We move bins of parts between machines and stores by hand truck, in aisles too narrow to turn in. We want a driverless platform on four mecanum wheels to take this over.

1. Carry 250 kg on a flat top. Bins of 400 x 300 mm must stand on it fully. Their centre of mass lies up to 40 mm off the middle and 150 mm above the top.
2. Take our bin fixtures on M5 threads: two groups of four, 34 x 27 mm, centred 160 mm ahead of and behind the middle; and four pairs, at 124 and 147 mm off the centre line, 209 mm ahead and behind.
3. At most 720 mm long, 520 mm wide and 80 kg, with the top at 310 mm or lower. Turn on the spot within 850 mm.
4. Fully loaded, reach 1 m/s forward and 0.4 m/s sideways, gaining 0.5 m/s each second.
5. Dry indoor floors: cross 3 mm sills straight on. All wheels must bear when one stands 5 mm above or below the rest, loaded or empty.
6. Brushing a rack with 200 N must bend nothing.
7. Meet ISO 3691-4, with person detection to PL d: a 70 mm leg anywhere beside it, and people lying down. Stop within 0.6 m from full speed, also when power fails. Emergency stop at both ends.
8. With dead drives, one person can push it loaded, with 200 N at most.
9. Work eight hours, driving a quarter of the time. Recharge overnight, even from flat, by our 48 V, 10 A charger (plug opening 28 x 14 mm, 24 V pilot).
10. Find its way without floor marks. Show its state at the front, beside a USB type A port.
11. A failed drive must come out without dismantling the frame.
12. We need 100 a year, at a middle price. The maker has a general machine and sheet-metal shop with painting, and regional suppliers for castings, forgings, mouldings, extrusions, printed parts, gears, heat treatment and electronics.

The designer's answer:

**1. What bins and floor ask of a wheel**

I allow 67 kg for the vehicle, so 317 kg rolls.
- Mean wheel load: 317 x 9.81 / 4 = 777 N.
- An off-centre load raises the worst wheel to about 1.2 kN. A hard stop on a warped floor brings it near 1.5 kN, so I size for 1.6 kN.
- Accelerating forward, with a rolling coefficient of 0.04: 317 x (0.5 + 0.39) / 4 x 0.09 = 6.4 N m per wheel.
- A 3 mm sill lies 23 mm ahead of the axle of a 180 mm wheel: 777 x 0.023 = 18 N m, or 28 N m on the heaviest wheel.

The sill sets the torque.

**2. Keeping four wheels down**

A rigid frame lifts a wheel on the first bad joint. Four sprung arms would work, but need four guided joints. I fix the front drives to the frame and hang both rear ones in a cradle on two 12 mm trunnions along the vehicle. It swings 1.5 degrees either way, so one wheel can ride 376 x sin 1.5° = 9.8 mm out of plane. The cradle's cheeks then meet the walls above them.

Two polyurethane buffers, 92 mm off the middle, centre and damp it. At the stop one gives 400 N/mm x 2.7 mm x 0.092 m = 100 N m.

**3. A drive that fits half the tub**

Only 131 mm lie between the vehicle's middle and a wall. A direct hub motor of this diameter would need 18 / 1.25 x 18 = 259 mm of stack. A belt drive would take the battery's room. So brake (29 mm), frameless motor (28 mm) and planetary reducer (36 mm) stand in line with the wheel. Opposite modules end 1 mm apart.

- Torque: 1.25 N m x 20 x 0.9 = 22.5 N m rated.
- Speed: 2400 / 20 = 120 rpm, or 1.13 m/s.
- The motor could peak at 63 N m, but the reducer is rated 35 N m. The drivers are to be limited to that; wheel shaft and cradle have still to be worked out for 63 N m.

Two 6205 bearings, 32 mm apart, carry the wheel, whose middle overhangs by 24.5 mm. The outer one sees 1.6 x 56.5 / 32 = 2.8 kN, and up to 1.1 kN more from the rollers' side thrust at 35 N m, against a static rating near 7.8 kN. The motor carries no wheel load.

**4. Eleven rollers between toothed rims**

A 66 mm roller at 45 degrees carries the wheel over about 32 degrees. Eleven stand 32.7 degrees apart, so one takes over almost as the last one leaves. Each has a TPU tread moulded over a grooved aluminium core, and runs in two sintered bushes.

With the load at a roller's end, the 5.96 mm axle bends under 1600 x 8.7 x 68.7 / 71.4 = 13.4 N m. That is 645 MPa, so it is 42CrMo4, hardened and tempered to a yield of 900 MPa. Its fatigue, above all at the thread, is not yet worked out.

The rims' teeth hold the axles and end 4.8 mm inside the tread, so a sill meets a tread first. Milling eleven twisted teeth from solid, on 800 rims a year, costs too much cutting. Investment casting in A356 gives the shape, and turning and drilling give the fits.

**5. Drivers and arms outside the walls**

Each side's two-channel servo driver sits in an aluminium box behind the front wheel, which leaves the tub to the battery. A 5 mm steel arm on the box carries an outboard bearing in an O-ring. The ring yields, so the inner bearings alone set the axle.

The arm is the widest point and takes a brush first, at worst on its nose: 200 N x 131 mm / 275 mm³ = 95 MPa.

**6. A frame of flat plates**

A welded frame would distort and need machining whole. I use laser-cut 6061 plates: 8 mm walls and deck, 10 mm cross plates. Only the wheel seats and plate ends are milled. One dowel in each milled end sets its place, and screws clamp it.

The module slots are open below. Wheel load presses a module into the slot's round end, and it drops out for service. Screwed pans tie the slots' legs.

**7. A top that hides the scanners**

Four steel posts carry a 500 x 348 x 16 mm plate. Spread over the 462 mm span, the load bends it by about 0.4 mm. The thickness also leaves 6 mm over the 10 mm pockets for the heads of two navigation scanners, which look out through the 7 mm gap under the plate. Two more hang under the deck at the sides.

**8. Seeing a person on the floor**

A safety laser scanner sees one thin plane, and the wheels block a low one. Six 60 GHz radars see a volume. Four look through the side and rear covers and one through the front apron, so these are ABS in paint without metal flake. The rear one has a window in its panel. The hood, lid and panels are 2 mm aluminium.

**9. Stopping straight**

The drivers brake at 1.5 m/s²: 1.13² / 3 = 0.43 m, plus 0.11 m for 0.1 s of reaction. If power fails, spring brakes give 1 x 20 = 20 N m per wheel, the rear pair first and the front pair 0.4 s later. That takes about 0.4 m.

Each side has one hand of wheel, so wheels and spares sort simply as left and right. The price is about half the turning moment of like hands on the diagonals, and some slew when the brakes close in a sideways run. Hence the delay, and a sideways limit of 0.5 m/s. Sideways, the rear wheels also do nearly all the work: up to 317 x 0.89 / 2 x 0.09 = 12.7 N m each. The slew under an off-centre load must be worked out. If it can hit a rack, swapping the rear wheels gives the diagonal layout, with all brakes closing at once.

**10. Energy and leads**

- Standing load: about 60 W. Driving adds 124 N x 1.13 / 0.72 = 195 W, and about 40 W for brakes and contactors.
- Eight hours take 8 x (60 + 235 / 4) = 950 Wh of the 1200 Wh pack.
- The charger's pilot closes the charge relay, so a flat pack needs no logic.
- One hybrid cable serves each motor. It passes a bulkhead in a lined notch. Leads on the deck run round the battery hatch.

**Making**

- Plates and metal covers: laser, then drilling or bending; paint where they show. ABS covers are bent hot.
- Shafts, housings, end shields, posts: turned. Shaft seats are ground.
- Driver boxes and load plate: milled.
- Treads: moulded, since 4,400 a year repay a tool.
- Trims, guards, chocks, motor covers: powder-printed PA12, without tools.
- Bought: motors, reducers, brakes, bearings, seals, battery, radars, scanners, controllers, switches.

**Assembly and service**

1. Build wheels, drive modules and cradle on the bench.
2. Stand the bulkheads on the floor plate. Add cradle and tail plate, then bring the walls in from the sides.
3. Lay the motor cables and lower the equipped deck, which squeezes the buffers.
4. Lift the modules in from below and close the pans.
5. Fit wheels, then boxes with arms, side plates and panels.
6. Lower and strap the battery. Fit the covers and load plate.

**Check against the brief**

1. Bins: met, 400 x 300 mm on 500 x 348 mm. Payload: met at the wheel bearings, 3.9 of 7.8 kN; open for roller axles and rim teeth. With a load centred 50 mm off the middle and 200 mm up, beyond the 40 and 150 mm asked, the lightest wheel keeps only some 30 N in the worst ramped stop, an estimate to be tested. Loads further out lean the frame on to a stop.
2. Fixture threads: met, eight M5 in the groups at 160 mm and eight in the pairs at 209 mm.
3. Size: met, 647 of 720 mm over the buttons, 464 of 520 mm wide, top at 275 of 310 mm, turning within about 680 of 850 mm. Mass: 67 of 80 kg estimated; to be weighed.
4. Speed: met, 1.13 and 0.5 m/s for 1 and 0.4. Acceleration: met, 6.4 N m forward and 12.7 N m sideways, of 22.5 N m.
5. Sills: met by calculation, 28 of 35 N m; to be tested. Uneven floor: loaded, met, 9.8 mm for 5. Empty, the buffers lift a wheel at about 5.6 mm if the mass lies evenly; to be tested. Buffers above 440 N/mm would miss the 5 mm and must give way to softer ones.
6. Brushing: met at the arms, 95 of 235 MPa; covers to be calculated between their blocks, then tested.
7. Stopping: 0.54 m, and 0.4 m without power, of 0.6 m, by calculation. More than 0.15 s of reaction would break the limit, so the delays from radar to driver must be added up, or the top speed lowered. Stop buttons at both ends: met. Detection: to be tested. ISO 3691-4: to be assessed clause by clause.
8. Pushing: 110 to 125 N for coefficients of 0.035 to 0.04, without the drag of reducers and motors. That drag must stay below 75 N, or 1.7 N m a wheel; to be tested. A key must be held to lift the brakes.
9. Shift: 950 of 1200 Wh, to which converter loss, driver logic and starts must be added; to be tested. Charging: met, since 25 Ah at 10 A takes about three hours.
10. Lamps and USB port: met. Navigation: to be tested.
11. Drive change: met, from below, once its wheel and pan are off. A front wheel also needs side plate, box and arm off, and before that load plate and lid, to reach the driver's plugs.
12. Price: not costed; quotes are needed, and the buyer's target.

Other weak spots: the rims are thin round the axle ends and thick in the teeth, so the teeth need a strength sum at 1.6 kN, and the first castings should be X-rayed. Changing the battery means removing load plate, lid, rear cover and strap.

design.py (build123d, millimetres) builds the pieces and their assembly, and ends with product, the parts list, where each made piece names the folder of its shop programs. Its other words: bodies: what moves as one, the first standing still; joins: how the copies of a body hold; joints: a tree, each at 0 in the pose drawn; stops: copies that meet at the end of a range; couples: gears, screws, belts and cables; rolls: how it runs on the floor; cables: drawn only; order: each copy with the way it comes from, and how far; show: about six seconds of the product at work; along: threaded on before the wire is fixed; bends: pressed aside as the other moves; carries: the load of its use; yearly: how many are made in a year; spec: the ratings, loads, sizes and flows of such a product; drives: what moves each axis; tools: tool points with their payload; unit: two parts of one bought reducer or screw. Part 1 of 4:

FILE: design.py
"""Mecanum transport platform for 250 kg: four like drive modules in a plate frame with a pendulum rear axle, under folded covers."""

import functools
import math
from typing import NamedTuple

from build123d import *


# ---------------------------------------------------------------- axes
FRONT_AXLE, REAR_AXLE = -213, 203
WHEEL_R = 90
WHEEL_Y = 188  # half the track
SIDES = (-1, 1)  # left (-y) and right; the control panel faces -x

# ---------------------------------------------------------------- wheel: z along its axis, from its middle
ROLLERS = 11
ROLLER_STEP = 360 / ROLLERS
ROLLER_SLANT, ROLLER_START = 45, 4.5  # the first roller's angle from a hub screw
ROLLER_CIRCLE = 75  # wheel's axis to roller's axis
ROLLER_L, ROLLER_END_R, ROLLER_EDGE = 66, 11.7, 1  # the barrel follows the wheel's circle
CORE_R, CORE_END_R, CORE_BORE = 11, 7.7, 6.6
CORE_GROOVES, CORE_GROOVE_W, CORE_GROOVE_DEPTH = (5, 15, 25), 3, 1  # either side of the middle
BUSH_BORE, BUSH_D, BUSH_L, BUSH_FLANGE, BUSH_T = ROLLER_BUSH = 6, 10, 16, 14, 2
BUSH_GRIP = 0.03  # s7 in H7
THRUST_D, THRUST_T = 12, 0.3  # hardened washers, bonded to the teeth
SEAT = 35.7  # roller's middle to a tooth's face: 0.4 of end play a side
AXLE_D, AXLE_THREAD, AXLE_HOLD = 5.96, 7, 5  # each end lies AXLE_HOLD deep in its tooth
AXLE_KEY, AXLE_KEY_DEPTH = 3, 3
AXLE_TIP, AXLE_NECK, AXLE_END = SEAT + AXLE_HOLD, -SEAT - 0.1, -SEAT - AXLE_HOLD - 0.6
RIM_R, RIM_PARTING, RIM_LAND = 66.5, 30, 0.8  # valleys between the teeth; the upright land runs all round
DISH_R, DISH_LAND, DISH_MOUTH = 42, 23, (59, 38.5)
RIM_JOINT, OUTER_FLOOR, INNER_FLOOR = 8, 8, 6  # where the rims meet, and the thickness of their floors
PILOT_D, HUB_PCD = 39, 56
CAP_PCD = 74
TOOTH_R = 85.2  # the tips stay 4.8 inside the tread, so that a sill of 4 meets a roller first from any side
TOOTH = [  # sections from tip to root: x; the y of leading edge, both ridges, trailing edge and keel; the z of ridges and keel
    (83, 24.6, 25.4, 26.6, 28.4, 26.4, 31.6, 23.4),
    (78, 21.4, 25, 30.4, 34.6, 29.2, 34, 20.4),
    (70, 20.8, 25.4, 33, 39.6, 30.6, 35.2, 19.4),
    (60, 21.8, 27.6, 35.4, 43.2, 31.6, 35.4, 20.6),
    (48, 25.4, 32, 38.6, 47.2, 34, 35.4, 22.6),
    (34, 32, 38, 42, 50.4, 39, 35, 26)]
TOOTH_BACK_X = 69  # outside this, an inner tooth ends square behind its thread
HUB_FLANGE_D, HUB_FLANGE_T = 80, 3

# ---------------------------------------------------------------- drive module: z along its axis, from the vehicle's middle
RATIO, MOTOR_RPM, MOTOR_TORQUE, MOTOR_PEAK, GEAR_EFFICIENCY = 20, 2400, 1.25, 3.5, 0.9
FIT, GRIP, LIGHT_GRIP = 0.03, 0.02, 0.01  # play of a pilot or a bonded seat; interference of a bearing in N7, and in K7 or on k6
COVER_END, COVER_D, COVER_WALL, COVER_FLANGE = 1.5, 70, 2, 4
OUTLET_Y, OUTLET_Z, OUTLET_W, OUTLET_WALL, OUTLET_THREAD = 48, 20, 40, 3, 20  # the cover's seat for the motor socket
ELBOW_Y, ELBOW_END, MOTOR_PLUG_Z, MOTOR_PLUG_END, MOTOR_PLUG_THREAD = 78, 48, 38, 85, 23  # angled M23 socket and its plug
SENSOR_BOSS, SENSOR_Z, SENSOR_L, SENSOR_W, SENSOR_SCREWS = 0.5, 5.6, 34, 26, 26
MAGNET_Z, ROTOR_END, SHIELD_Z, MOTOR_Z, STACK_Z, MOTOR_WALL, ROTOR_TIP = 9.5, 19, 41, 46, 74, 80, 102
MOTOR_D, MOTOR_PCD, SPRING_Z = 84, 77, 43
WAVE_BORE, WAVE_D, WAVE_T, WAVE_H = 17.8, 21.6, 0.3, 1.2  # wave washer as fitted; free height 2.06, 30 N
GEAR_Z, GEAR_END, GEAR_D, GEAR_BORE, GEAR_PCD, MOTOR_FLANGE = 85, 121, 104, 76, 94, 6
SUN_Z, SUN_END, SUN_KEY_Z, BRAKE_KEY_Z = 87, 99, 93, 36
OUTPUT_D, OUTPUT_END, OUTPUT_KEY_Z = 16, 152, 138.5
INNER_BEARING_Z, OUTER_BEARING_Z, SEAL_Z, SHIM_T = 124, 156, 172, 0.5
NOSE_D, NOSE_END, MOUNT_D, MOUNT_PCD = 64, 179, 72, 88
MOUNT_ANGLES, MOUNT_MOUTH = (0, 60, 90, 120, 180), 76  # the seat in the wall is open below
SHAFT_FLANGE_D, SHAFT_FLANGE_Z = 70, 181
SHAFT_FACE = WHEEL_Y + RIM_JOINT - INNER_FLOOR
DISH_FACE = WHEEL_Y + RIM_JOINT + OUTER_FLOOR
BOSS_END, BOSS_BORE, BOSS_FLOOR = 208.5, 24.5, 192
CAP_FACE, DRUM_D, DRUM_Z, STUB_END = 213, 64, 215, 225
DRUM_PLAY, DRUM_CORD, DRUM_GROOVE_D, DRUM_GROOVE_W = 0.2, 2, 35.3, 2.7  # the outboard bearing floats in an O-ring
STATOR_D, STACK_L, STATOR_L, STATOR_BORE, ROTOR_BORE, LEAD_R = 70, 18, 28, 51, 40, 29.9  # frameless motor 70 x 18
STATOR_TURN = -80  # its leads come out at the top
STATOR_PIN_D, STATOR_PIN_L, STATOR_PIN_Z = 3, 8, 59  # clocks the stator by a slot in its back
BRAKE_D, BRAKE_L, BRAKE_PCD, BRAKE_DISC, BRAKE_PLATE = 56, 29, 48, 5, 3  # spring-applied brake 1 N m
BRAKE_WEAR = 1  # the disc's hub stands clear of the shaft's shoulder by this
BEARINGS = {"6205": (25, 52, 15), "6804": (20, 32, 7), "6900": (10, 22, 6)}
SEAL_D, SEAL_OD, SEAL_W = 30, 47, 7
KEYS = {"output": (5, 25, 3), "sun": (3, 10, 1.8), "brake": (2, 8, 1.2)}  # DIN 6885 A: width, length, depth in the shaft

# ---------------------------------------------------------------- frame
FRONT, REAR, HALF_W = -300, 285, 216
FRONT_CORNER, REAR_CORNER, REAR_HALF = -260, 257, 180  # where the slanted corners leave the sides, and meet the rear
BOTTOM, FLOOR_T = 33, 4
FLOOR_TOP = BOTTOM + FLOOR_T
DECK_Z, DECK_T = 188, 8
DECK_TOP = DECK_Z + DECK_T
WALL_IN, WALL_T = 131, 8
WALL_OUT = WALL_IN + WALL_T
CHIN_Z, CHIN_RUN = 63, 25  # the slope under each end panel
JAMB_Z = 163  # the hood's lowest edge beside the panel
WEB_T = 10  # bulkheads, ribs and cover blocks
BULKHEADS, BULKHEAD_SCREWS_Z, BULKHEAD_SCREWS_Y = (-117, 107), (47, 142), 40
CABLE_NOTCH = (76, 126, 154)  # y from, y to and z of the cable ways in a bulkhead
DOWEL_D, DOWEL_L, DOWEL_IN, RIM_DOWEL_L = 5, 12, 8.2, 18
DOWEL_Z = 115  # each plate that meets a wall has a milled edge there, and one dowel
WALL_SCREWS_X = (-260, -160, -60, 40, 140, 250)
FLOOR_ENDS, FLOOR_EDGE, PAN_GAP = (-124, 114), WALL_OUT + 1.5, 0.6
GUARD_T, GUARD_LIP, GUARD_PLAY = 1.5, 3, 0.25  # liners of the cable ways
RIBS, RIB_SCREWS_Z, RIB_SCREW_Y, RIB_WINDOW_Y, RIB_LUG = (0, 76), (60, 165), 190, 170, 14
EARTH_Y, EARTH_Z = 194, 92  # the earthing screw in the front rib, behind the box
SKIRT_T, SKIRT_ENDS, SKIRT_SCREWS_Z = 6, (-254, 251), (43, 187)
SKIRT_IN = HALF_W - SKIRT_T
SKIRT_FOOT = (-111, 86)
SKIRT_ARCHES = [(-140, DECK_Z, 3), (-125, 178, 3), (-56, 178, 5), (-12, 130, 6), (-12, 52, 8), (SKIRT_FOOT[0], 52, 5), (SKIRT_FOOT[0], BOTTOM),
                (SKIRT_FOOT[1], BOTTOM, 2), (SKIRT_FOOT[1], 128, 6), (142, DECK_Z, 6)]
DECK_NOTCHES, DECK_LEDGE, HATCH = (-250, 225), 126, (-109, 99, 122)
PROPS_Y, DECK_PLAY = (26, 42), 0.4  # fingers of the deck behind the buttons
ANGLE_W, ANGLE_H, ANGLE_T, ANGLE_Z, ANGLE_SCREWS = 25, 25, 4, (65, 213), (17, 30)
TRIM_END, TRIM_FOOT, TRIM_SCREWS = -264, 150, ((-275.5, 146), (-268.5, 153))

# ---------------------------------------------------------------- pendulum rear axle
SWING, SWING_GAP = 1.5, 3.6  # degrees either way, which lets one wheel ride 9.8 above or below the other three; the gap over a cheek, which then closes
CHEEK_ENDS, CHEEK_TOP, CHEEK_CHAMFER, CHEEK_PLAY = (118, 267), 146, 13, 2
CHEEK_SCREWS_X = (140, 247)  # for the rear pan
BEAM_Z, BEAM_SCREWS_Z = (52, 118), (61, 109)
TAIL_SILL, TAIL_POST, TAIL_SCREWS_Z = 122, 107, (79, 176)
PIVOT_BORE, PIVOT_D, PIVOT_L, PIVOT_FLANGE, PIVOT_T = PIVOT_BUSH = 12, 18, 12, 24, 3
PIVOT_PLAY, COLLAR_D, COLLAR_T = 0.04, 20, 2.6  # the collars leave 0.4 of end play a side
BUFFER_Y, BUFFER_D, BUFFER_H, BUFFER_BASE, BUFFER_STUD, BUFFER_SQUEEZE = 92, 20, 15, 2, 18, 0.3  # at the stop one is 2.7 shorter than free, and bears 100 N m
HORN_TOP, HORN_FOOT = DECK_Z - BUFFER_H + BUFFER_SQUEEZE, (62, 106)

# ---------------------------------------------------------------- load plate
PLATE_L, PLATE_W, PLATE_T, PLATE_TOP, PLATE_CORNER, PLATE_EDGE = 500, 348, 16, 275, 4, 1.5
PLATE_Z = PLATE_TOP - PLATE_T
POST_X, POST_Y, POST_D, SPIGOT_D, SPIGOT_H = 231, 157, 30, 16, 3
POST_COLLAR = 35  # hood and rear cover lie on its shoulder
GROUP_X, GROUP_L, GROUP_W, PAIR_X, PAIR_Y, FIXTURE_MOUTH = 160, 34, 27, 209, (124, 147), 8  # threads for fixtures
SCANNER_POCKET = 10

# ---------------------------------------------------------------- covers
SHEET, SEAM, GAP = 2, 0.3, 1.2  # thickness (and inner radius), a closed corner, the joint between two covers
BAND_Z, BAND_TOP = 197, 252
BROW_X, BROW_Z = -284, 228  # the hood's slope
BROW_Y = WALL_OUT + (HALF_W - WALL_OUT) * (BROW_X - FRONT) / (FRONT_CORNER - FRONT)
JOINTS = (-204, 71)
COVER_X, COVER_L = sum(JOINTS) / 2, JOINTS[1] - JOINTS[0] - GAP
LID_HALF, LID_SCREW_Y, TOP_SCREW_Y = 167, 158, 180
COVER_SCREW_X, END_SCREWS_X, SIDE_SCREW_Z = 118, (-247, 245), 207
RECESS_L, RECESS_Z, RECESS_RUN, RECESS_IN, COVER_CORNER = 202, 211, 10, 4, 3
BLOCK_IN, BLOCK_SCREWS_Y, REAR_BLOCK_X, SMALL_BLOCK_IN, SMALL_BLOCK_H = 150, (184, 196), 90, 178, 20
PANEL_HALF, PANEL_Z, PANEL_TOP = 130.6, 78, 218
PANEL_SCREW_Y, PANEL_SCREWS_Z, APRON_SCREW_Z = 119, (88, 208), 70
STOP_Z, STOP_PLATE, STOP_PLATE_T, STOP_SCREWS, STOP_HOLE = 186, 47, 3, 35, 22.3  # IEC 60947-5-1 panel hole
STOP_HEAD, STOP_RISE, STOP_TRAVEL = 37, 28, 5
NOTCH_W, NOTCH_TOP = 3.2, 24.1 - STOP_HOLE / 2  # its keyway against turning
STOP_PLUG, LAMP_PLUG_Y = (0, 27, -28), -30
STOP_TERMINALS, RELEASE_TERMINAL = ((-9, 23, -40), (9, 23, -40)), (0, 10.5, -30)  # of the brake release's loop
LAMP_PITCH, LAMP_ROWS, LAMP_Z, LAMP_D = 11.3, 10.4, 110.7, 5
SOCKET_W, SOCKET_H, SOCKET_L = 28, 14, 25
USB_Y, USB_Z, USB_SCREWS, USB_W, USB_H = -70, 100, 38, 17, 9
ISOLATOR_Y, RESET_Y, RELEASE_Y, VENT_Y, LOWER_ROW_Z = 66, -58, -90, -72, 143  # on the rear panel; vents and aerial are in the lower row
BOARD_L, BOARD_W, BOARD_T, BOARD_SCREWS, STANDOFF_L = 88, 34, 1.6, 78, 18
BRACKET_X, BOSS_D, BOSS_Y, BOSSES_Z, BRACKET_EDGE = FRONT + SHEET + SOCKET_L, 6, 56, (85, 126), 6
SOCKET_Z = PANEL_Z + SOCKET_H / 2

# ---------------------------------------------------------------- outboard arm and driver box
ARM_Y, ARM_T, ARM_HALF, ARM_SCREWS = 232, 5, 33, (40, 36)
BOX_X, BOX_END, BOX_Z, BOX_HALF = -109, -46, 101, 44
BOX_FLANGE_T, BOX_CAP_T = 6, 10
GROOVE_W, GROOVE_H, TAB_T, TAB_SCREW = 11, 14, 4, (208.4, 34)
BASE_T, BASE_END, BASE_FOOT, BASE_HOLE = 5, -18, 40, 6.6
BASE_PATTERN = ((-100, 48), (-42, 48), (-27, 75), (-27, 125))
BOX_IN = WALL_OUT + BASE_T
BOX_ROOM, BOX_ROOM_R = (149, 200, 33), 7  # y from, y to, half height
BOX_SCREWS_Y, BOX_MOUNTS_X, BOX_SCREW_Z = (153, 191), (-88, -67), 38.5
PORT_X, PORT_L, PORT_H = -78, 50, 58  # the window through which the driver's plugs stand in the battery bay
DRIVER_Y, DRIVER_L, DRIVER_W, DRIVER_H, DRIVER_SCREWS = 179, 2 * (PORT_X - BOX_X), 38, 58, 40

# ---------------------------------------------------------------- battery and electronics
BATTERY_X, BATTERY_L, BATTERY_W, BATTERY_H = sum(BULKHEADS) / 2, 190, 160, 140  # it passes the hatch with 9 to spare at each end
CHOCK_L, CHOCK_HALF, CHOCK_H, CHOCK_PLAY, CHOCK_LEAD, CHOCK_SCREWS = 30, 101, 16, 0.5, 4, (88, 93)
PAD_L, PAD_W, PAD_T, PAD_ROOM = 150, 50, 7, 5.2  # soft foam, squeezed by a good quarter under the strap
STRAP_W, STRAP_FOOT, STRAP_SCREWS = 60, 100, (36, 93)
UNIT_Y, UNIT_W = 169, 32  # a row along each side, between the hatch and the radars
UNITS = {  # on the deck: x, y, base length, base width, height, its screws along x and y
    "Computer": (-194, -45, 120, 150, 40, 104, 140),
    "Inertial sensor": (-228, 76, 44, 30, 20, 35, 0),
    "Safety controller": (-40, -UNIT_Y, 170, UNIT_W, 44, 161, 0),
    "Reserve pack": (144, -UNIT_Y, 96, UNIT_W, 46, 87, 0),
    "Charge relay": (-90, UNIT_Y, 70, UNIT_W, 44, 61, 0),
    "Converter": (-4, UNIT_Y, 98, UNIT_W, 44, 89, 0),
    "Fuse block": (144, UNIT_Y, 96, UNIT_W, 44, 87, 0)}
CONTACTORS, CONTACTOR_W, CONTACTOR_H, CONTACTOR_SCREWS = ((185, 20), (185, -26)), 40, 44, 31
RADAR_W, RADAR_H, RADAR_DEEP, RADAR_SCREWS, RADAR_EAR, RADAR_PLUG = 56, 38, 22, 68, 7, 14  # its screws lie RADAR_EAR behind its face
SIDE_RADARS, SIDE_RADAR_Y = ((-139, 0), (199, 8)), 208  # x, and the turn toward the rear
SCANNER_D, SCANNER_BODY, SCANNER_HEAD, SCANNER_H, SCANNER_BEAM, SCANNER_WINDOW = 50, 22, 40, 41, 30, 6
SCANNER_SCREWS, SCANNER_TAIL, SCANNER_PLUG_Z = 60, 38, 14  # two screws beside it, and one behind
END_SCANNERS, END_BEAM_Z = ((-215, 76), (215, -76)), 256  # near the load plate's ends; the beam is a little above the middle of the gap, since the covers reach further
SIDE_SCANNER_X, SIDE_SCANNER_Y, LEAD_HOLE = -88, 184, 17
PILLAR_L, PILLAR_STUD, PILLAR_THREAD, PILLAR_FLATS, PILLAR_NUT = 25, 12, 10, 7, 3.2
FOOT_T = 4

# ---------------------------------------------------------------- screw threads: pitch, clearance hole, countersink
PITCH = {3: 0.5, 4: 0.7, 5: 0.8, 6: 1, 7: 1, 8: 1.25, 12: 1.5, 20: 1.5, 23: 1}
CLEAR = {3: 3.4, 4: 4.5, 5: 5.5, 6: 6.6, 8: 9}
SINK = {3: 6.72, 4: 8.96, 5: 11.2, 8: 17.92}
LEAD_IN = 0.4
X, Y, Z = Vector(1, 0, 0), Vector(0, 1, 0), Vector(0, 0, 1)


# ================================================================ features that many pieces share
class Bore(NamedTuple):
    """A drilled hole. kind: plain, clear (for a screw), sunk, tap, ream, or seat (reamed, with a lead-in); depth: the wall that it passes, or the useful depth of a blind one."""
    kind: str
    size: float
    at: Vector
    along: Vector
    depth: float
    blind: bool

    @property
    def drill(self):
        return {"plain": self.size, "tap": round((self.size - PITCH.get(self.size, 0)) * 10 + 0.01) / 10, "ream": self.size - 0.2, "seat": self.size - 0.2}.get(self.kind) or CLEAR[self.size]

    @property
    def sink(self):
        return {"sunk": SINK.get(self.size), "seat": self.size + 2 * LEAD_IN}.get(self.kind)

    @property
    def drill_depth(self):
        return self.depth + self.blind * {"tap": 3 * PITCH.get(self.size, 0), "ream": 0.5, "seat": 0.5}.get(self.kind, 0)

    @property
    def mouth(self):
        return Location(Plane(self.at, z_dir=-self.along))


def bores(kind, size, points, along, depth, blind=False):
    return [Bore(kind, size, Vector(p), along, depth, blind) for p in points]


def drilled(table):
    """What the holes of a table take away; threads are drawn at their major diameter."""
    tools = []
    for hole in (h for group in table.values() for h in group):
        r = (hole.size if hole.kind in ("tap", "ream", "seat") else hole.drill) / 2
        side = [(r, 0), (r, -hole.depth)]
        if hole.sink:
            side[:1] = [(hole.sink / 2, 0), (r, r - hole.sink / 2)]
        if hole.blind and hole.drill_depth > hole.depth:
            side += [(hole.drill / 2, -hole.depth), (hole.drill / 2, -hole.drill_depth)]
        tools.append(turned(((0, 0), *side, (0, -hole.drill_depth - hole.blind * 0.3 * hole.drill))).moved(hole.mouth))
    return tools


def ring(pcd, count, z, first=0):
    return [Vector(pcd / 2, 0, z).rotate(Axis.Z, first + k * 360 / count) for k in range(count)]


def broken(points):
    """An outline whose corners (a, b, chamfer) are chamfered."""
    out = []
    for k, (a, b, *size) in enumerate(points):
        for other in (points[k - 1], points[(k + 1) % len(points)]) if size else [None]:
            p = Vector(a, b) + ((Vector(*other[:2]) - Vector(a, b)).normalized() * size[0] if size else Vector())
            out.append((round(p.X, 4), round(p.Y, 4)))
    return out


def outline(points, plane=Plane.XY):
    """A sketch through points; a corner (a, b, radius) is rounded."""
    with BuildSketch(plane) as sketch:
        with BuildLine():
            Polyline(*[p[:2] for p in points], close=True)
        make_face()
        for a, b, radius in (p for p in points if len(p) == 3):
            fillet(sketch.vertices().sort_by_distance((a, b, 0))[0], radius)
    return sketch.sketch


def both_halves(half):
    """An outline that is symmetric about its first axis, from one half."""
    return [*half, *[(a, -b, *r) for a, b, *r in reversed(half)]]


@functools.cache
def turned(section):
    """The body of revolution about z of a section (r, z[, chamfer])."""
    with BuildPart() as body:
        revolve(outline(broken(section), Plane.XZ), axis=Axis.Z)
    return body.part


def tube(bore, d, z0, z1, edge=0):
    corner = (edge,) if edge else ()
    return turned(((bore / 2, z0), (d / 2, z0, *corner), (d / 2, z1, *corner), (bore / 2, z1)))


def slab(x0, x1, y0, y1, z0, z1):
    return Solid.make_box(x1 - x0, y1 - y0, z1 - z0, Plane((x0, y0, z0)))


def folded(facets, folds, inside, t=SHEET):
    """Sheet folded to a skin. facets: its flat outer faces, corner by corner; folds: the pairs that a bend of inner radius t joins.
    Other facets that meet make a closed corner. inside: a point behind every facet."""
    facets = [[Vector(p) for p in facet] for facet in facets]
    normals = [sum((a.cross(b) for a, b in zip(f, f[1:] + f[:1])), Vector()).normalized() for f in facets]
    for k, facet in enumerate(facets):
        if normals[k].dot(facet[0] - Vector(inside)) < 0:
            facets[k], normals[k] = facet[::-1], -normals[k]
    edges = [list(zip(f, f[1:] + f[:1])) for f in facets]
    ways = [[(b - a).normalized() for a, b in own] for own in edges]
    backs, bends = [[0.0] * len(f) for f in facets], []
    for i, m, j, n in ((i, m, j, n) for i in range(len(facets)) for j in range(i) for m in range(len(facets[i])) for n in range(len(facets[j]))):
        (a, b), (c, d), way = edges[i][m], edges[j][n], ways[i][m]
        if max((p - a).cross(way).length for p in (c, d)) < 1e-6 and min((c - a).dot(way), (b - a).length) - max((d - a).dot(way), 0) > 1:
            angle = normals[i].get_angle(normals[j])
            radius = 2 * t if normals[i].cross(normals[j]).dot(way) > 0 else -t  # of the skin, which may be hollow here
            lean = math.tan(math.radians(angle / 2))
            backs[i][m] = backs[j][n] = abs(radius) * lean if (j, i) in folds else t * lean + SEAM / 2
            if (j, i) in folds:
                bends.append((i, m, j, n, angle, radius))
    for k, facet in enumerate(facets):
        ins = [normals[k].cross(way) for way in ways[k]]
        facets[k] = [p + (ways[k][m] * backs[k][m - 1] - ways[k][m - 1] * backs[k][m]) / ways[k][m].dot(ins[m - 1]) for m, p in enumerate(facet)]
    with BuildPart() as sheet:
        leaves = [Solid.extrude(Face(Wire.make_polygon(f)), n * -t) for f, n in zip(facets, normals)]
        for i, m, j, n, angle, radius in bends:
            a, way, down = facets[i][m], ways[i][m], normals[i] * -t
            ends = sorted((p - a).dot(way) for p in (*(facets[i] * 2)[m:m + 2], *(facets[j] * 2)[n:n + 2]))
            p, q = a + way * ends[1], a + way * ends[2]
            leaves.append(Solid.revolve(Face(Wire.make_polygon([p, q, q + down, p + down])), angle, Axis(a - normals[i] * radius, way * radius)))
        add(leaves)
    return sheet.part


# ================================================================ wheel
ROLLER_AXIS = {hand: Vector(0, hand * math.sin(math.radians(ROLLER_SLANT)), math.cos(math.radians(ROLLER_SLANT))) for hand in (1, -1)}
RIM_LIP = ((49, 16, 1.5), (58, 23.5), (RIM_R, RIM_PARTING - 1.5), (RIM_R, RIM_PARTING + 1.5), (50, 34), (0, 34))
CUP_R, CUP_BORE_R, BACK_R = 45, 39, 48


@functools.cache
def rim_tooth(hand):
    """One tooth: a ridge that sweeps out from the dish to a rounded tip, with a face square to its roller."""
    low, high = RIM_PARTING - RIM_LAND, RIM_PARTING + RIM_LAND
    with BuildPart() as tooth:
        loft([outline([(hand * y, z) for y, z in ((lead, low - 1), (keel, bottom), (trail, low), (trail, high), (ridge_b, top), (ridge_a, top), (lead, high))], Plane.YZ.offset(x))
              for x, lead, ridge_a, ridge_b, trail, keel, top, bottom in TOOTH])
        split(bisect_by=Plane(ROLLER_AXIS[hand] * SEAT, z_dir=ROLLER_AXIS[hand]))
        add(tube(0, 2 * TOOTH_R, 0, DISH_MOUTH[1]), mode=Mode.INTERSECT)
    return tooth.part


def tooth_back(hand):
    """The room behind an inner tooth's thread, from which the axle goes in."""
    middle, half = (SEAT + AXLE_HOLD) * ROLLER_AXIS[1].Z, 14
    with BuildPart() as room:
        extrude(outline([(hand * (middle + a * half), middle + b * half) for a, b in ((-1, 1), (1, -1), (1, 1))], Plane.YZ.offset(TOOTH_BACK_X)), amount=WHEEL_R - TOOTH_BACK_X, dir=X)
    return room.part


def tooth_angles(hand, inner=False):
    """An inner rim lies turned over."""
    return [hand * (-ROLLER_START if inner else ROLLER_START) + k * ROLLER_STEP for k in range(ROLLERS)]


def rim_casting(hand, inner, stock=0):
    """A dished rim with its teeth and with stock on the faces that are turned. The inner rim is a deep cup round the axle housing."""
    corner = (stock,) * bool(stock)
    if inner:
        back = ((0, -RIM_JOINT - stock), (CUP_R + stock, -RIM_JOINT - stock), (CUP_R + stock, -2), (CUP_R + 2, -2))
        floor, pad = INNER_FLOOR - RIM_JOINT + 4 * stock, 4 * stock  # thick enough to feed the teeth
        dish = ((0, floor), (CUP_BORE_R - pad, floor, *corner), (CUP_BORE_R - pad, 0), (DISH_R - pad, DISH_LAND - pad))
    else:
        back = ((0, RIM_JOINT - stock), (BACK_R + stock, RIM_JOINT - stock), (BACK_R + stock, RIM_LIP[0][1] - 1))
        dish = ((0, RIM_JOINT + OUTER_FLOOR + stock), (DISH_R - stock, RIM_JOINT + OUTER_FLOOR + stock, *corner), (DISH_R - stock, DISH_LAND - stock))
    with BuildPart() as rim:
        revolve(outline((*back, *RIM_LIP), Plane.XZ), axis=Axis.Z)
        with PolarLocations(0, ROLLERS, tooth_angles(hand, inner)[0]):
            add(rim_tooth(hand) - tooth_back(hand) if inner else rim_tooth(hand))
        add(turned((*dish, DISH_MOUTH, (0, DISH_MOUTH[1]))), mode=Mode.SUBTRACT)
    return rim.part


def rim_holes(hand, inner):
    seats = [((X * ROLLER_CIRCLE + ROLLER_AXIS[hand] * SEAT).rotate(Axis.Z, angle), ROLLER_AXIS[hand].rotate(Axis.Z, angle)) for angle in tooth_angles(hand, inner)]
    if inner:  # it lies turned over about x; the axles go in from this side
        face = INNER_FLOOR - RIM_JOINT
        return {"hub": bores("clear", 5, ring(HUB_PCD, 6, face), -Z, INNER_FLOOR),
                "dowel": bores("seat", DOWEL_D, ring(HUB_PCD, 1, -RIM_JOINT, -90), Z, INNER_FLOOR),
                "ties": bores("sunk", 4, ring(HUB_PCD, 2, face, -30), -Z, INNER_FLOOR),
                "axles": [Bore("tap", AXLE_THREAD, at, way, AXLE_HOLD, False) for at, way in seats]}
    face = RIM_JOINT + OUTER_FLOOR
    return {"hub": bores("clear", 5, ring(HUB_PCD, 6, face), -Z, OUTER_FLOOR),
            "dowel": bores("seat", DOWEL_D, ring(HUB_PCD, 1, RIM_JOINT, 90), Z, OUTER_FLOOR),
            "ties": bores("tap", 4, ring(HUB_PCD, 2, face, 30), -Z, OUTER_FLOOR),
            "cap": bores("tap", 4, ring(CAP_PCD, 8, face), -Z, OUTER_FLOOR),
            "axles": [Bore("ream", BUSH_BORE, at, way, AXLE_HOLD, True) for at, way in seats]}


def make_rim(hand, inner):
    with BuildPart() as rim:
        add(rim_casting(hand, inner))
        Hole(PILOT_D / 2)
        add(drilled(rim_holes(hand, inner)), mode=Mode.SUBTRACT)
    return rim.part


def make_outer_rim_left():
    return make_rim(1, False)


def make_inner_rim_left():
    return make_rim(1, True)


def make_outer_rim_right():
    return make_rim(-1, False)


def make_inner_rim_right():
    return make_rim(-1, True)


def barrel(middle_r, end_r, edge=0):
    with BuildPart() as body:
        with BuildSketch(Plane.XZ) as section:
            with BuildLine():
                ThreePointArc((end_r, -ROLLER_L / 2), (middle_r, 0), (end_r, ROLLER_L / 2))
                Polyline((end_r, ROLLER_L / 2), (0, ROLLER_L / 2), (0, -ROLLER_L / 2), (end_r, -ROLLER_L / 2))
            make_face()
            if edge:
                fillet(section.vertices().group_by(Axis.X)[-1], edge)
        revolve(axis=Axis.Z)
    return body.part


CORE_SEAT = ROLLER_L / 2 - (BUSH_L - BUSH_T) - 0.5
CORE_ROOM = ((0, ROLLER_L / 2), (BUSH_D / 2 + 0.5, ROLLER_L / 2), (BUSH_D / 2, ROLLER_L / 2 - 0.5), (BUSH_D / 2, CORE_SEAT), (CORE_BORE / 2, CORE_SEAT))
CORE_ARC = ((ROLLER_L / 2) ** 2 + (CORE_R - CORE_END_R) ** 2) / (2 * (CORE_R - CORE_END_R))
GROOVE_FLOORS = {z: round(CORE_R - z ** 2 / (2 * CORE_ARC) - CORE_GROOVE_DEPTH, 1) for z in CORE_GROOVES}


def grooved_barrel():
    with BuildPart() as body:
        add(barrel(CORE_R, CORE_END_R))
        for z, r in GROOVE_FLOORS.items():
            with Locations((0, 0, z), (0, 0, -z)):
                add(tube(2 * r, 2 * CORE_R + 2, -CORE_GROOVE_W / 2, CORE_GROOVE_W / 2), mode=Mode.SUBTRACT)
    return body.part


def make_roller_core():
    """Its grooves key the tread against the drive, which pushes along the roller; a primer bonds it."""
    with BuildPart() as core:
        add(grooved_barrel())
        add(turned((*CORE_ROOM, *[(r, -z) for r, z in reversed(CORE_ROOM)])), mode=Mode.SUBTRACT)
    return core.part


def make_roller_tread():
    """Polyurethane of 95 Shore A."""
    with BuildPart() as tread:
        add(barrel(WHEEL_R - ROLLER_CIRCLE, ROLLER_END_R, ROLLER_EDGE))
        add(grooved_barrel(), mode=Mode.SUBTRACT)
    return tread.part


AXLE = ((0, AXLE_END + AXLE_KEY_DEPTH + 1.9), (AXLE_KEY / 2, AXLE_END + AXLE_KEY_DEPTH + 1), (AXLE_KEY / 2, AXLE_END), (AXLE_THREAD / 2, AXLE_END, 0.6),
        (AXLE_THREAD / 2, AXLE_NECK - 0.5), (AXLE_D / 2, AXLE_NECK), (AXLE_D / 2, AXLE_TIP, 0.3), (0, AXLE_TIP))


def make_roller_axle():
    """The shank passes the core hole of the M7 thread; the thread is set with thread locker."""
    with BuildPart() as axle:
        add(turned(AXLE))
        with BuildSketch(Plane.XY.offset(AXLE_END)):
            RegularPolygon((AXLE_KEY + 0.05) / 2, 6, major_radius=False)
        extrude(amount=AXLE_KEY_DEPTH, mode=Mode.SUBTRACT)
    return axle.part


HUB_FLANGE = ((PILOT_D / 2 + 0.1, 0), (HUB_FLANGE_D / 2, 0), (HUB_FLANGE_D / 2, HUB_FLANGE_T, 0.8), (PILOT_D / 2 + 0.1, HUB_FLANGE_T, 0.5))
HUB_FLANGE_HOLES = {"hub": bores("clear", 5, ring(HUB_PCD, 6, HUB_FLANGE_T), -Z, HUB_FLANGE_T)}


def make_hub_flange():
    with BuildPart() as flange:
        add(turned(HUB_FLANGE))
        add(drilled(HUB_FLANGE_HOLES), mode=Mode.SUBTRACT)
    return flange.part


STUB_D, DRUM_BORE, DRUM_BEARING_W = BEARINGS["6804"]
DRUM_END = ARM_Y - ARM_T
STUB_SHOULDER, DRUM_RING_Z = STUB_END - DRUM_BEARING_W, STUB_END - DRUM_BEARING_W / 2
STUB_CAP = ((0, DISH_FACE + 5.5), (33.5, DISH_FACE + 5.5), (33.5, DISH_FACE), (DISH_R - FIT, DISH_FACE, 0.6), (DISH_R - FIT, CAP_FACE, 0.6),
            (11.5, CAP_FACE), (11.5, STUB_SHOULDER), ((STUB_D + LIGHT_GRIP) / 2, STUB_SHOULDER), ((STUB_D + LIGHT_GRIP) / 2, STUB_END, 0.6), (0, STUB_END))
STUB_CAP_HOLES = {"cap": bores("clear", 4, ring(CAP_PCD, 8, CAP_FACE), -Z, CAP_FACE - DISH_FACE)}


def make_stub_cap():
    """Covers the hub screws of a front wheel; the outboard bearing is pressed on its stub, against the shoulder."""
    with BuildPart() as cap:
        add(turned(STUB_CAP))
        add(drilled(STUB_CAP_HOLES), mode=Mode.SUBTRACT)
    return cap.part


ARM_PATTERN = [(a * ARM_SCREWS[0] / 2, b * ARM_SCREWS[1] / 2) for a in SIDES for b in SIDES]
DRUM = (((DRUM_BORE + DRUM_PLAY) / 2, DRUM_Z, 1), (DRUM_D / 2, DRUM_Z, 0.5), (DRUM_D / 2, DRUM_END, 0.5), ((DRUM_BORE + DRUM_PLAY) / 2, DRUM_END, 0.5))
DRUM_HOLES = {"arm": bores("tap", 4, [(a, b, DRUM_END) for a, b in ARM_PATTERN], -Z, DRUM_END - DRUM_Z)}


def make_bearing_drum():
    """Steadies the arm on the wheel. Its O-ring keeps the outer ring from creeping, and yields, so that the module's two bearings alone set the wheel's axis."""
    with BuildPart() as drum:
        add(turned(DRUM))
        add(tube(0, DRUM_GROOVE_D, DRUM_RING_Z - DRUM_GROOVE_W / 2, DRUM_RING_Z + DRUM_GROOVE_W / 2), mode=Mode.SUBTRACT)
        add(drilled(DRUM_HOLES), mode=Mode.SUBTRACT)
    return drum.part


# ================================================================ drive module
WHEEL_BORE, AXLE_BORE, WHEEL_BEARING_W = BEARINGS["6205"]
JOURNAL_D = WHEEL_BORE + LIGHT_GRIP
SHOULDER_Z = OUTER_BEARING_Z + WHEEL_BEARING_W
SHAFT_START = INNER_BEARING_Z + 0.5
WHEEL_SHAFT = ((OUTPUT_D / 2, SHAFT_START, 0.5), (JOURNAL_D / 2, SHAFT_START, 0.8), (JOURNAL_D / 2, SHOULDER_Z), (SEAL_D / 2, SHOULDER_Z, 0.8), (SEAL_D / 2, SHAFT_FLANGE_Z),
               (SHAFT_FLANGE_D / 2, SHAFT_FLANGE_Z, 0.5), (SHAFT_FLANGE_D / 2, SHAFT_FACE, 0.5), ((PILOT_D - FIT) / 2, SHAFT_FACE), ((PILOT_D - FIT) / 2, BOSS_END, 0.8),
               (BOSS_BORE / 2, BOSS_END, 0.5), (BOSS_BORE / 2, BOSS_FLOOR), (CLEAR[6] / 2, BOSS_FLOOR), (CLEAR[6] / 2, OUTPUT_END + 5), (OUTPUT_D / 2, OUTPUT_END + 5))
WHEEL_SHAFT_HOLES = {"hub": bores("tap", 5, ring(HUB_PCD, 6, SHAFT_FACE), -Z, SHAFT_FACE - SHAFT_FLANGE_Z),
                     "dowel": bores("seat", DOWEL_D, ring(HUB_PCD, 1, SHAFT_FACE, 90), -Z, SHAFT_FACE - SHAFT_FLANGE_Z),
                     "run-out": bores("plain", 6, [(JOURNAL_D / 2, 0, OUTPUT_END)], -X, 5.5)}  # the keyway's slotting tool ends in it
KEYWAY_TOP = OUTPUT_D / 2 + 2.3


def key_place(which, shaft_d, z):
    """Where a key lies in its shaft, on the +x side."""
    return Location(Plane((shaft_d / 2 - KEYS[which][2], 0, z), x_dir=Z, z_dir=X))


def keyway(which, shaft_d, z):
    width, length, depth = KEYS[which]
    with BuildPart() as way:
        with BuildSketch(Plane(key_place(which, shaft_d, z))):
            SlotOverall(length, width)
        extrude(amount=depth + 1)
    return way.part


def make_wheel_shaft():
    with BuildPart() as shaft:
        add(turned(WHEEL_SHAFT))
        add(slab(0, KEYWAY_TOP, -KEYS["output"][0] / 2, KEYS["output"][0] / 2, SHAFT_START, OUTPUT_END), mode=Mode.SUBTRACT)
        add(drilled(WHEEL_SHAFT_HOLES), mode=Mode.SUBTRACT)
    return shaft.part


SPACER = tuple((r, z, 0.3) for r, z in ((WHEEL_BORE / 2 + 0.05, INNER_BEARING_Z + WHEEL_BEARING_W), (15.5, INNER_BEARING_Z + WHEEL_BEARING_W), (15.5, OUTER_BEARING_Z), (WHEEL_BORE / 2 + 0.05, OUTER_BEARING_Z)))


def make_bearing_spacer():
    with BuildPart() as spacer:
        add(turned(SPACER))
    return spacer.part


AXLE_SEAT, AXLE_SHOULDER = (AXLE_BORE - GRIP) / 2, SHOULDER_Z + SHIM_T
MOUNT_PATTERN = [Vector(MOUNT_PCD / 2, 0).rotate(Axis.Z, angle) for angle in MOUNT_ANGLES]
AXLE_HOUSING = ((AXLE_SEAT, GEAR_END, 0.8), (GEAR_D / 2, GEAR_END, 0.5), (GEAR_D / 2, WALL_IN, 0.5), (MOUNT_D / 2 - FIT, WALL_IN), (MOUNT_D / 2 - FIT, WALL_OUT + 1, 1),
                (NOSE_D / 2, WALL_OUT + 1), (NOSE_D / 2, NOSE_END, 1), (SEAL_OD / 2, NOSE_END, 0.6), (SEAL_OD / 2, AXLE_SHOULDER), (AXLE_SEAT, AXLE_SHOULDER))
AXLE_HOUSING_HOLES = {"wall": bores("tap", 6, [p + Z * WALL_IN for p in MOUNT_PATTERN], -Z, WALL_IN - GEAR_END),
                      "gear": bores("tap", 5, ring(GEAR_PCD, 4, WALL_IN, 45), -Z, WALL_IN - GEAR_END)}


def make_axle_housing():
    with BuildPart() as housing:
        add(turned(AXLE_HOUSING))
        add(drilled(AXLE_HOUSING_HOLES), mode=Mode.SUBTRACT)
    return housing.part


SMALL_BORE, SMALL_SEAT, SMALL_BEARING_W = BEARINGS["6900"]
ROTOR_JOURNAL = SMALL_BORE + LIGHT_GRIP / 2  # k5
STATOR_SEAT = STATOR_D / 2 + 0.025
MOTOR_HOUSING = ((STATOR_SEAT, MOTOR_Z, 0.6), (MOTOR_D / 2, MOTOR_Z, 0.5), (MOTOR_D / 2, GEAR_Z - MOTOR_FLANGE), (GEAR_D / 2, GEAR_Z - MOTOR_FLANGE, 0.5), (GEAR_D / 2, GEAR_Z, 0.5),
                 ((GEAR_BORE - FIT) / 2, GEAR_Z), ((GEAR_BORE - FIT) / 2, SUN_Z, 0.5), (SMALL_SEAT / 2 - 1.5, SUN_Z), (SMALL_SEAT / 2 - 1.5, MOTOR_WALL + SMALL_BEARING_W),
                 ((SMALL_SEAT - LIGHT_GRIP) / 2, MOTOR_WALL + SMALL_BEARING_W), ((SMALL_SEAT - LIGHT_GRIP) / 2, MOTOR_WALL, 0.5), (STATOR_D / 2 - 1, MOTOR_WALL), (STATOR_D / 2 - 1, STACK_Z), (STATOR_SEAT, STACK_Z))
MOTOR_HOUSING_HOLES = {"gear": bores("clear", 5, ring(GEAR_PCD, 4, GEAR_Z - MOTOR_FLANGE, 45), Z, MOTOR_FLANGE),
                       "shield": bores("tap", 3, ring(MOTOR_PCD, 4, MOTOR_Z, 45), Z, 8, True),
                       "pin": bores("seat", STATOR_PIN_D, ring(MOTOR_D, 1, STATOR_PIN_Z, STATOR_TURN), -X.rotate(Axis.Z, STATOR_TURN), STATOR_PIN_L - 0.5)}


def make_motor_housing():
    with BuildPart() as housing:
        add(turned(MOTOR_HOUSING))
        add(drilled(MOTOR_HOUSING_HOLES), mode=Mode.SUBTRACT)
    return housing.part


REAR_BEARING_Z = SPRING_Z + WAVE_H
REAR_SHOULDER = REAR_BEARING_Z + SMALL_BEARING_W
SHIELD_FACE = MOTOR_Z + 1.5
END_SHIELD = ((8.5, SHIELD_Z), (MOTOR_D / 2, SHIELD_Z, 0.5), (MOTOR_D / 2, MOTOR_Z, 0.5), (STATOR_D / 2, MOTOR_Z), (STATOR_D / 2, SHIELD_FACE, 0.4), (15, SHIELD_FACE), (15, REAR_SHOULDER, 0.4),
              ((SMALL_SEAT + LIGHT_GRIP) / 2, REAR_SHOULDER, 0.5), ((SMALL_SEAT + LIGHT_GRIP) / 2, SPRING_Z), (8.5, SPRING_Z))
SLEEVE_D = 4.5
PHASE_LEADS = [Vector(LEAD_R, 0, SHIELD_Z).rotate(Axis.Z, 170 + STATOR_TURN + k * 20) for k in (-1, 0, 1)]
HALL_LEAD = Vector(LEAD_R + 0.3, 0, SHIELD_Z).rotate(Axis.Z, STATOR_TURN)
END_SHIELD_HOLES = {"housing": bores("clear", 3, ring(MOTOR_PCD, 4, SHIELD_Z, 45), Z, MOTOR_Z - SHIELD_Z),
                    "cover": bores("tap", 3, ring(MOTOR_PCD, 2, SHIELD_Z), Z, MOTOR_Z - SHIELD_Z),
                    "brake": bores("tap", 3, ring(BRAKE_PCD, 3, SHIELD_Z, 30), Z, SHIELD_FACE - SHIELD_Z),
                    "leads": bores("plain", SLEEVE_D, [*PHASE_LEADS, HALL_LEAD], Z, SHIELD_FACE - SHIELD_Z)}


def make_end_shield():
    """Steel, since the brake's disc rubs on it. The rear bearing slides in it (H7) against a wave washer."""
    with BuildPart() as shield:
        add(turned(END_SHIELD))
        add(drilled(END_SHIELD_HOLES), mode=Mode.SUBTRACT)
    return shield.part


BRAKE_BORE, SUN_BORE, MAGNET_D, MAGNET_T = 8, 10, 6, 3
ROTOR_Z = (STACK_Z - STACK_L - 2, STACK_Z + 2)
HOLDER_D, HOLDER_SPIGOT, HOLDER_SPIGOT_L = 7.9, 5, 5

ROTOR_SHAFT = ((0, ROTOR_END + HOLDER_SPIGOT_L + 0.5), (HOLDER_SPIGOT / 2, ROTOR_END + HOLDER_SPIGOT_L + 0.5), (HOLDER_SPIGOT / 2, ROTOR_END), ((BRAKE_BORE - FIT) / 2, ROTOR_END, 0.3),
               ((BRAKE_BORE - FIT) / 2, SHIELD_Z + BRAKE_WEAR), (ROTOR_JOURNAL / 2, SHIELD_Z + BRAKE_WEAR, 0.4), (ROTOR_JOURNAL / 2, REAR_SHOULDER), (6.5, REAR_SHOULDER), (6.5, ROTOR_Z[0]),
               ((ROTOR_BORE - FIT) / 2, ROTOR_Z[0], 0.8), ((ROTOR_BORE - FIT) / 2, ROTOR_Z[1]), (22, ROTOR_Z[1]), (22, ROTOR_Z[1] + 2, 0.5), (6.5, ROTOR_Z[1] + 2), (6.5, MOTOR_WALL),
               (ROTOR_JOURNAL / 2, MOTOR_WALL), (ROTOR_JOURNAL / 2, SUN_Z - 0.5), ((SUN_BORE - FIT) / 2, SUN_Z), ((SUN_BORE - FIT) / 2, ROTOR_TIP, 0.6), (0, ROTOR_TIP))
ROTOR_KEYS = (("sun", SUN_BORE, SUN_KEY_Z), ("brake", BRAKE_BORE, BRAKE_KEY_Z))


def make_rotor_shaft():
    """Its long tip is in the front bearing before the magnets reach the stator."""
    with BuildPart() as shaft:
        add(turned(ROTOR_SHAFT))
        add([keyway(*key) for key in ROTOR_KEYS], mode=Mode.SUBTRACT)
    return shaft.part


MAGNET_HOLDER = ((0, MAGNET_Z + MAGNET_T), (MAGNET_D / 2 + 0.025, MAGNET_Z + MAGNET_T), (MAGNET_D / 2 + 0.025, MAGNET_Z), (HOLDER_D / 2, MAGNET_Z, 0.3), (HOLDER_D / 2, ROTOR_END),
                 ((HOLDER_SPIGOT - FIT) / 2, ROTOR_END), ((HOLDER_SPIGOT - FIT) / 2, ROTOR_END + HOLDER_SPIGOT_L, 0.4), (0, ROTOR_END + HOLDER_SPIGOT_L))


def make_magnet_holder():
    """Aluminium: it keeps the encoder's magnet 6.5 off the steel shaft, which would short its field."""
    with BuildPart() as holder:
        add(turned(MAGNET_HOLDER))
    return holder.part


COVER_FACE = SHIELD_Z - COVER_FLANGE
MOTOR_COVER_HOLES = {"shield": bores("clear", 3, ring(MOTOR_PCD, 2, COVER_FACE), Z, COVER_FLANGE),
                     "heads": bores("plain", 6.2, ring(MOTOR_PCD, 4, COVER_FACE, 45), Z, COVER_FLANGE),
                     "sensor": bores("plain", 1.7, ring(SENSOR_SCREWS, 2, SENSOR_Z), -Z, SENSOR_Z - SENSOR_BOSS)}
OUTLET_HOLES = {"socket": bores("plain", OUTLET_THREAD + 0.3, [(0, OUTLET_Y, OUTLET_Z)], -Y, OUTLET_WALL)}


def make_motor_cover():
    """Shuts in brake and encoder, and carries the sensor board and the socket; its lip centres it on the end shield."""
    room = COVER_D / 2 - COVER_WALL
    with BuildPart() as cover:
        add(tube(0, COVER_D, COVER_END, SHIELD_Z, 1))
        add([tube(0, MOTOR_D + 2 * COVER_WALL, COVER_FACE, SHIELD_Z), tube(MOTOR_D + 0.3, MOTOR_D + 2 * COVER_WALL, SHIELD_Z, SHIELD_Z + 2.5)])
        with BuildSketch(Plane.XY.offset(COVER_END + 2)):
            RectangleRounded(OUTLET_W, OUTLET_Y, 2, align=(Align.CENTER, Align.MIN))
        extrude(amount=SHIELD_Z - COVER_END - 2)
        add(tube(0, 2 * room, COVER_END + COVER_WALL, SHIELD_Z), mode=Mode.SUBTRACT)
        add(slab(COVER_WALL - OUTLET_W / 2, OUTLET_W / 2 - COVER_WALL, 0, OUTLET_Y - OUTLET_WALL, COVER_END + 2 + COVER_WALL, COVER_FACE + 1), mode=Mode.SUBTRACT)
        with Locations(*ring(SENSOR_SCREWS, 2, 0)):
            add(tube(0, 6, SENSOR_BOSS, SENSOR_Z))
        with PolarLocations(GEAR_PCD / 2, 4, 45):
            add(tube(0, 12, COVER_FACE, MOTOR_Z), mode=Mode.SUBTRACT)  # the reducer's screws pass here
        add(drilled(MOTOR_COVER_HOLES | OUTLET_HOLES), mode=Mode.SUBTRACT)
    return cover.part


def make_encoder_board():
    with BuildPart() as board:
        with BuildSketch():
            RectangleRounded(SENSOR_L, SENSOR_W, 3)
            with GridLocations(SENSOR_SCREWS, 0, 2, 1):
                Circle(1.25, mode=Mode.SUBTRACT)
        extrude(amount=BOARD_T)
    return board.part


# ================================================================ frame: x and z as in the vehicle; a piece of one side has y = 0 in its middle, or is drawn for the right side
WALL_Y = WALL_IN + WALL_T / 2
AXLES = (FRONT_AXLE, REAR_AXLE)
FRAME_PATTERN = [(x, s * y) for s in SIDES for x, y in [*[(x, WALL_Y) for x in WALL_SCREWS_X], *[(x, BULKHEAD_SCREWS_Y) for x in BULKHEADS], *[(x, RIB_SCREW_Y) for x in RIBS]]]
STRAP_PATTERN = [(BATTERY_X + a * STRAP_SCREWS[0] / 2, s * STRAP_SCREWS[1]) for a in SIDES for s in SIDES]
CHOCK_PATTERN = [(BATTERY_X + a * CHOCK_SCREWS[0], s * CHOCK_SCREWS[1]) for a in SIDES for s in SIDES]
REAR_PAN_PATTERN = [(x, s * WALL_Y) for s in SIDES for x in CHEEK_SCREWS_X]
PANS = ((FRONT + CHIN_RUN + 3, FLOOR_ENDS[0] - PAN_GAP), (CHEEK_ENDS[0], CHEEK_ENDS[1] - CHEEK_CHAMFER))
BEAMS, TAIL_X = (CHEEK_ENDS[0] + WEB_T / 2, CHEEK_ENDS[1] - WEB_T / 2), REAR - SHEET - WEB_T / 2
# Six radars guard people, also those who lie on the floor: on the front pan behind the apron, two a side on the deck behind plastic covers, and on the tail plate.
# No leg of 70 fits between their fields and the vehicle
RADAR_NAMES = ("front", "front left", "front right", "rear left", "rear right", "rear")
RADARS = [Location(Plane(face, x_dir=way, z_dir=Z)) for face, way in (
    ((PANS[0][0], 0, FLOOR_TOP), -X), *[((x, s * SIDE_RADAR_Y, DECK_TOP), (Y * s).rotate(Axis.Z, -s * turn)) for x, turn in SIDE_RADARS for s in SIDES], ((REAR, 0, TAIL_SILL), X))]
RADAR_EARS = [Pos(-RADAR_EAR, s * RADAR_SCREWS / 2) for s in SIDES]
RADAR_PATTERNS = [[(radar * ear).position for ear in RADAR_EARS] for radar in RADARS]
# Four scanners look outward only, 55 degrees either way, and so close the circle: one at each end stands on three levelling pillars and looks out under the load plate,
# and one at each side hangs under the deck, in the open recess over the box
SCANNERS = [Location(Plane(foot, x_dir=way, z_dir=top)) for foot, way, top in (
    *[((x, y, END_BEAM_Z - SCANNER_BEAM), X * a, Z) for (x, y), a in zip(END_SCANNERS, SIDES)], *[((SIDE_SCANNER_X, s * SIDE_SCANNER_Y, DECK_Z), Y * s, -Z) for s in SIDES])]
SCANNER_EARS = [*[Pos(0, s * SCANNER_SCREWS / 2) for s in SIDES], Pos(-SCANNER_TAIL, 0)]
SCANNER_PATTERN = [tuple((scanner * ear).position)[:2] for scanner in SCANNERS for ear in SCANNER_EARS]


def from_below(kind, size, points, ends):
    return bores(kind, size, [(x, y, BOTTOM) for x, y in points if ends[0] < x < ends[1]], Z, FLOOR_T)


FLOOR_HOLES = {"frame": from_below("sunk", 4, FRAME_PATTERN, FLOOR_ENDS), "battery": from_below("tap", 4, STRAP_PATTERN + CHOCK_PATTERN, FLOOR_ENDS)}
PAN_HOLES = [{"frame": from_below("sunk", 4, FRAME_PATTERN, PANS[0]), "radar": bores("tap", 4, RADAR_PATTERNS[0], -Z, FLOOR_T)}, {"frame": from_below("sunk", 4, REAR_PAN_PATTERN, PANS[1])}]


def make_floor():
    """Carries the battery; a wing lies under each outrigger."""
    half = [(FLOOR_ENDS[0], FLOOR_EDGE, 2), (SKIRT_FOOT[0], FLOOR_EDGE, 4), (SKIRT_FOOT[0], SKIRT_IN, 2), (SKIRT_FOOT[1], SKIRT_IN, 2), (SKIRT_FOOT[1], FLOOR_EDGE, 4), (FLOOR_ENDS[1], FLOOR_EDGE, 2)]
    with BuildPart() as floor:
        extrude(outline(both_halves(half), Plane.XY.offset(BOTTOM)), amount=FLOOR_T, dir=Z)
        add(drilled(FLOOR_HOLES), mode=Mode.SUBTRACT)
    return floor.part


def make_pan(end):
    """Ties the walls under the front axle, or the cheeks under the rear one; with it off, either drive module drops out."""
    with BuildPart() as pan:
        extrude(outline(both_halves([(x, FLOOR_EDGE, 2) for x in PANS[end]]), Plane.XY.offset(BOTTOM)), amount=FLOOR_T, dir=Z)
        add(drilled(PAN_HOLES[end]), mode=Mode.SUBTRACT)
    return pan.part


def make_front_pan():
    return make_pan(0)


def make_rear_pan():
    return make_pan(1)


ANGLE_MIDDLE = sum(ANGLE_Z) / 2
ANGLE_PATTERN = [ANGLE_MIDDLE + s * ANGLE_SCREWS[1] for s in SIDES]
BOX_PATTERN = [(x, BOX_Z + s * BOX_SCREW_Z) for x in BOX_MOUNTS_X for s in SIDES]


def through_wall(kind, size, pattern):
    return bores(kind, size, [(x, WALL_T / 2, z) for x, z in pattern], -Y, WALL_T)


def module_holes(axle_x):
    return through_wall("clear", 6, [(axle_x + p.X, WHEEL_R + p.Y) for p in MOUNT_PATTERN])


WALL_HOLES = {"module": module_holes(FRONT_AXLE),
              "bulkheads": through_wall("clear", 5, [(x, z) for x in BULKHEADS for z in BULKHEAD_SCREWS_Z]),
              "tail": through_wall("clear", 5, [(TAIL_X, z) for z in TAIL_SCREWS_Z]),
              "ribs": through_wall("clear", 5, [(x, z) for x in RIBS for z in RIB_SCREWS_Z]),
              "dowels": through_wall("ream", DOWEL_D, [(x, DOWEL_Z) for x in (*BULKHEADS, *RIBS, TAIL_X)]),
              "box": through_wall("tap", 5, BASE_PATTERN),
              "angles": through_wall("tap", 4, [(FRONT + SHEET + ANGLE_SCREWS[0], z) for z in ANGLE_PATTERN]),
              "scanner": through_wall("plain", LEAD_HOLE, [(SIDE_SCANNER_X, DECK_Z - SCANNER_PLUG_Z)])}
WALL_EDGE_HOLES = {"floor": bores("tap", 4, [(x, 0, FLOOR_TOP) for x in WALL_SCREWS_X if x < FLOOR_ENDS[1]], Z, 9, True),
                   "deck": bores("tap", 4, [(x, 0, DECK_Z) for x in WALL_SCREWS_X], -Z, 9, True)}
CHIN_SLOPE = CHIN_RUN / (CHIN_Z - BOTTOM)


def module_slot(axle_x, stock):
    """The load presses a drive module into the round end of its slot."""
    with BuildSketch(Plane.XZ) as slot:
        with Locations((axle_x, WHEEL_R)):
            Circle(MOUNT_D / 2 - stock)
            Polygon((MOUNT_D / 2, 0), (-MOUNT_D / 2, 0), (-MOUNT_MOUTH / 2, FLOOR_TOP - WHEEL_R), (MOUNT_MOUTH / 2, FLOOR_TOP - WHEEL_R), align=None)
    return slot.sketch


def make_wall(stock=0):
    """Carries a front drive module, and bridges the rear axle's cheek, for which it is the stop; its front edge shows beside the panel."""
    step = FRONT + SHEET + 2  # room for the hood
    x0, x1, top = CHEEK_ENDS[0] - CHEEK_PLAY, CHEEK_ENDS[1] + CHEEK_PLAY, CHEEK_TOP + SWING_GAP
    bridge = [(x0, FLOOR_TOP), (x0, top, 4), (x1, top, 4), (x1, CHIN_Z - (REAR - x1) / CHIN_SLOPE, 1)]
    shape = [(FRONT + CHIN_SLOPE * (CHIN_Z - FLOOR_TOP), FLOOR_TOP), *bridge, (REAR, CHIN_Z, 4), (REAR, DECK_Z), (step, DECK_Z), (step, JAMB_Z - 1), (FRONT, JAMB_Z - 1), (FRONT, CHIN_Z, 4)]
    with BuildPart() as wall:
        extrude(outline(shape, Plane.XZ), amount=WALL_T / 2, both=True)
        extrude(module_slot(FRONT_AXLE, stock), amount=WALL_T, both=True, mode=Mode.SUBTRACT)
        with BuildSketch(Plane.XZ):
            with Locations((PORT_X, BOX_Z)):
                RectangleRounded(PORT_L, PORT_H, BOX_ROOM_R)
        extrude(amount=WALL_T, both=True, mode=Mode.SUBTRACT)
        add(drilled(WALL_HOLES | WALL_EDGE_HOLES), mode=Mode.SUBTRACT)
    return wall.part


def dowel_seats(points, along):
    return bores("seat", DOWEL_D, points, along, DOWEL_IN, True)


def end_holes(dowel_z, screws_z):
    """In both ends of a plate that stands between the walls."""
    return {"dowels": [h for s in SIDES for h in dowel_seats([(0, s * WALL_IN, dowel_z)], Y * -s)],
            "ends": [h for s in SIDES for h in bores("tap", 5, [(0, s * WALL_IN, z) for z in screws_z], Y * -s, 13, True)]}


def pivot_seat(d, face):
    return bores("seat", d, [(face * WEB_T / 2, 0, WHEEL_R)], X * -face, WEB_T)


def cross_plate(half, window=None):
    """A plate across the vehicle, from the right half of its outline. window: y, z, width and height of a pair of lightening holes."""
    with BuildPart() as plate:
        extrude(outline([*half, *[(-a, *b) for a, *b in reversed(half)]], Plane.YZ), amount=WEB_T / 2, both=True)
        if window:
            with BuildSketch(Plane.YZ):
                with Locations(*[(s * window[0], window[1]) for s in SIDES]):
                    RectangleRounded(*window[2:], 10)
            extrude(amount=WEB_T, both=True, mode=Mode.SUBTRACT)
    return plate.part
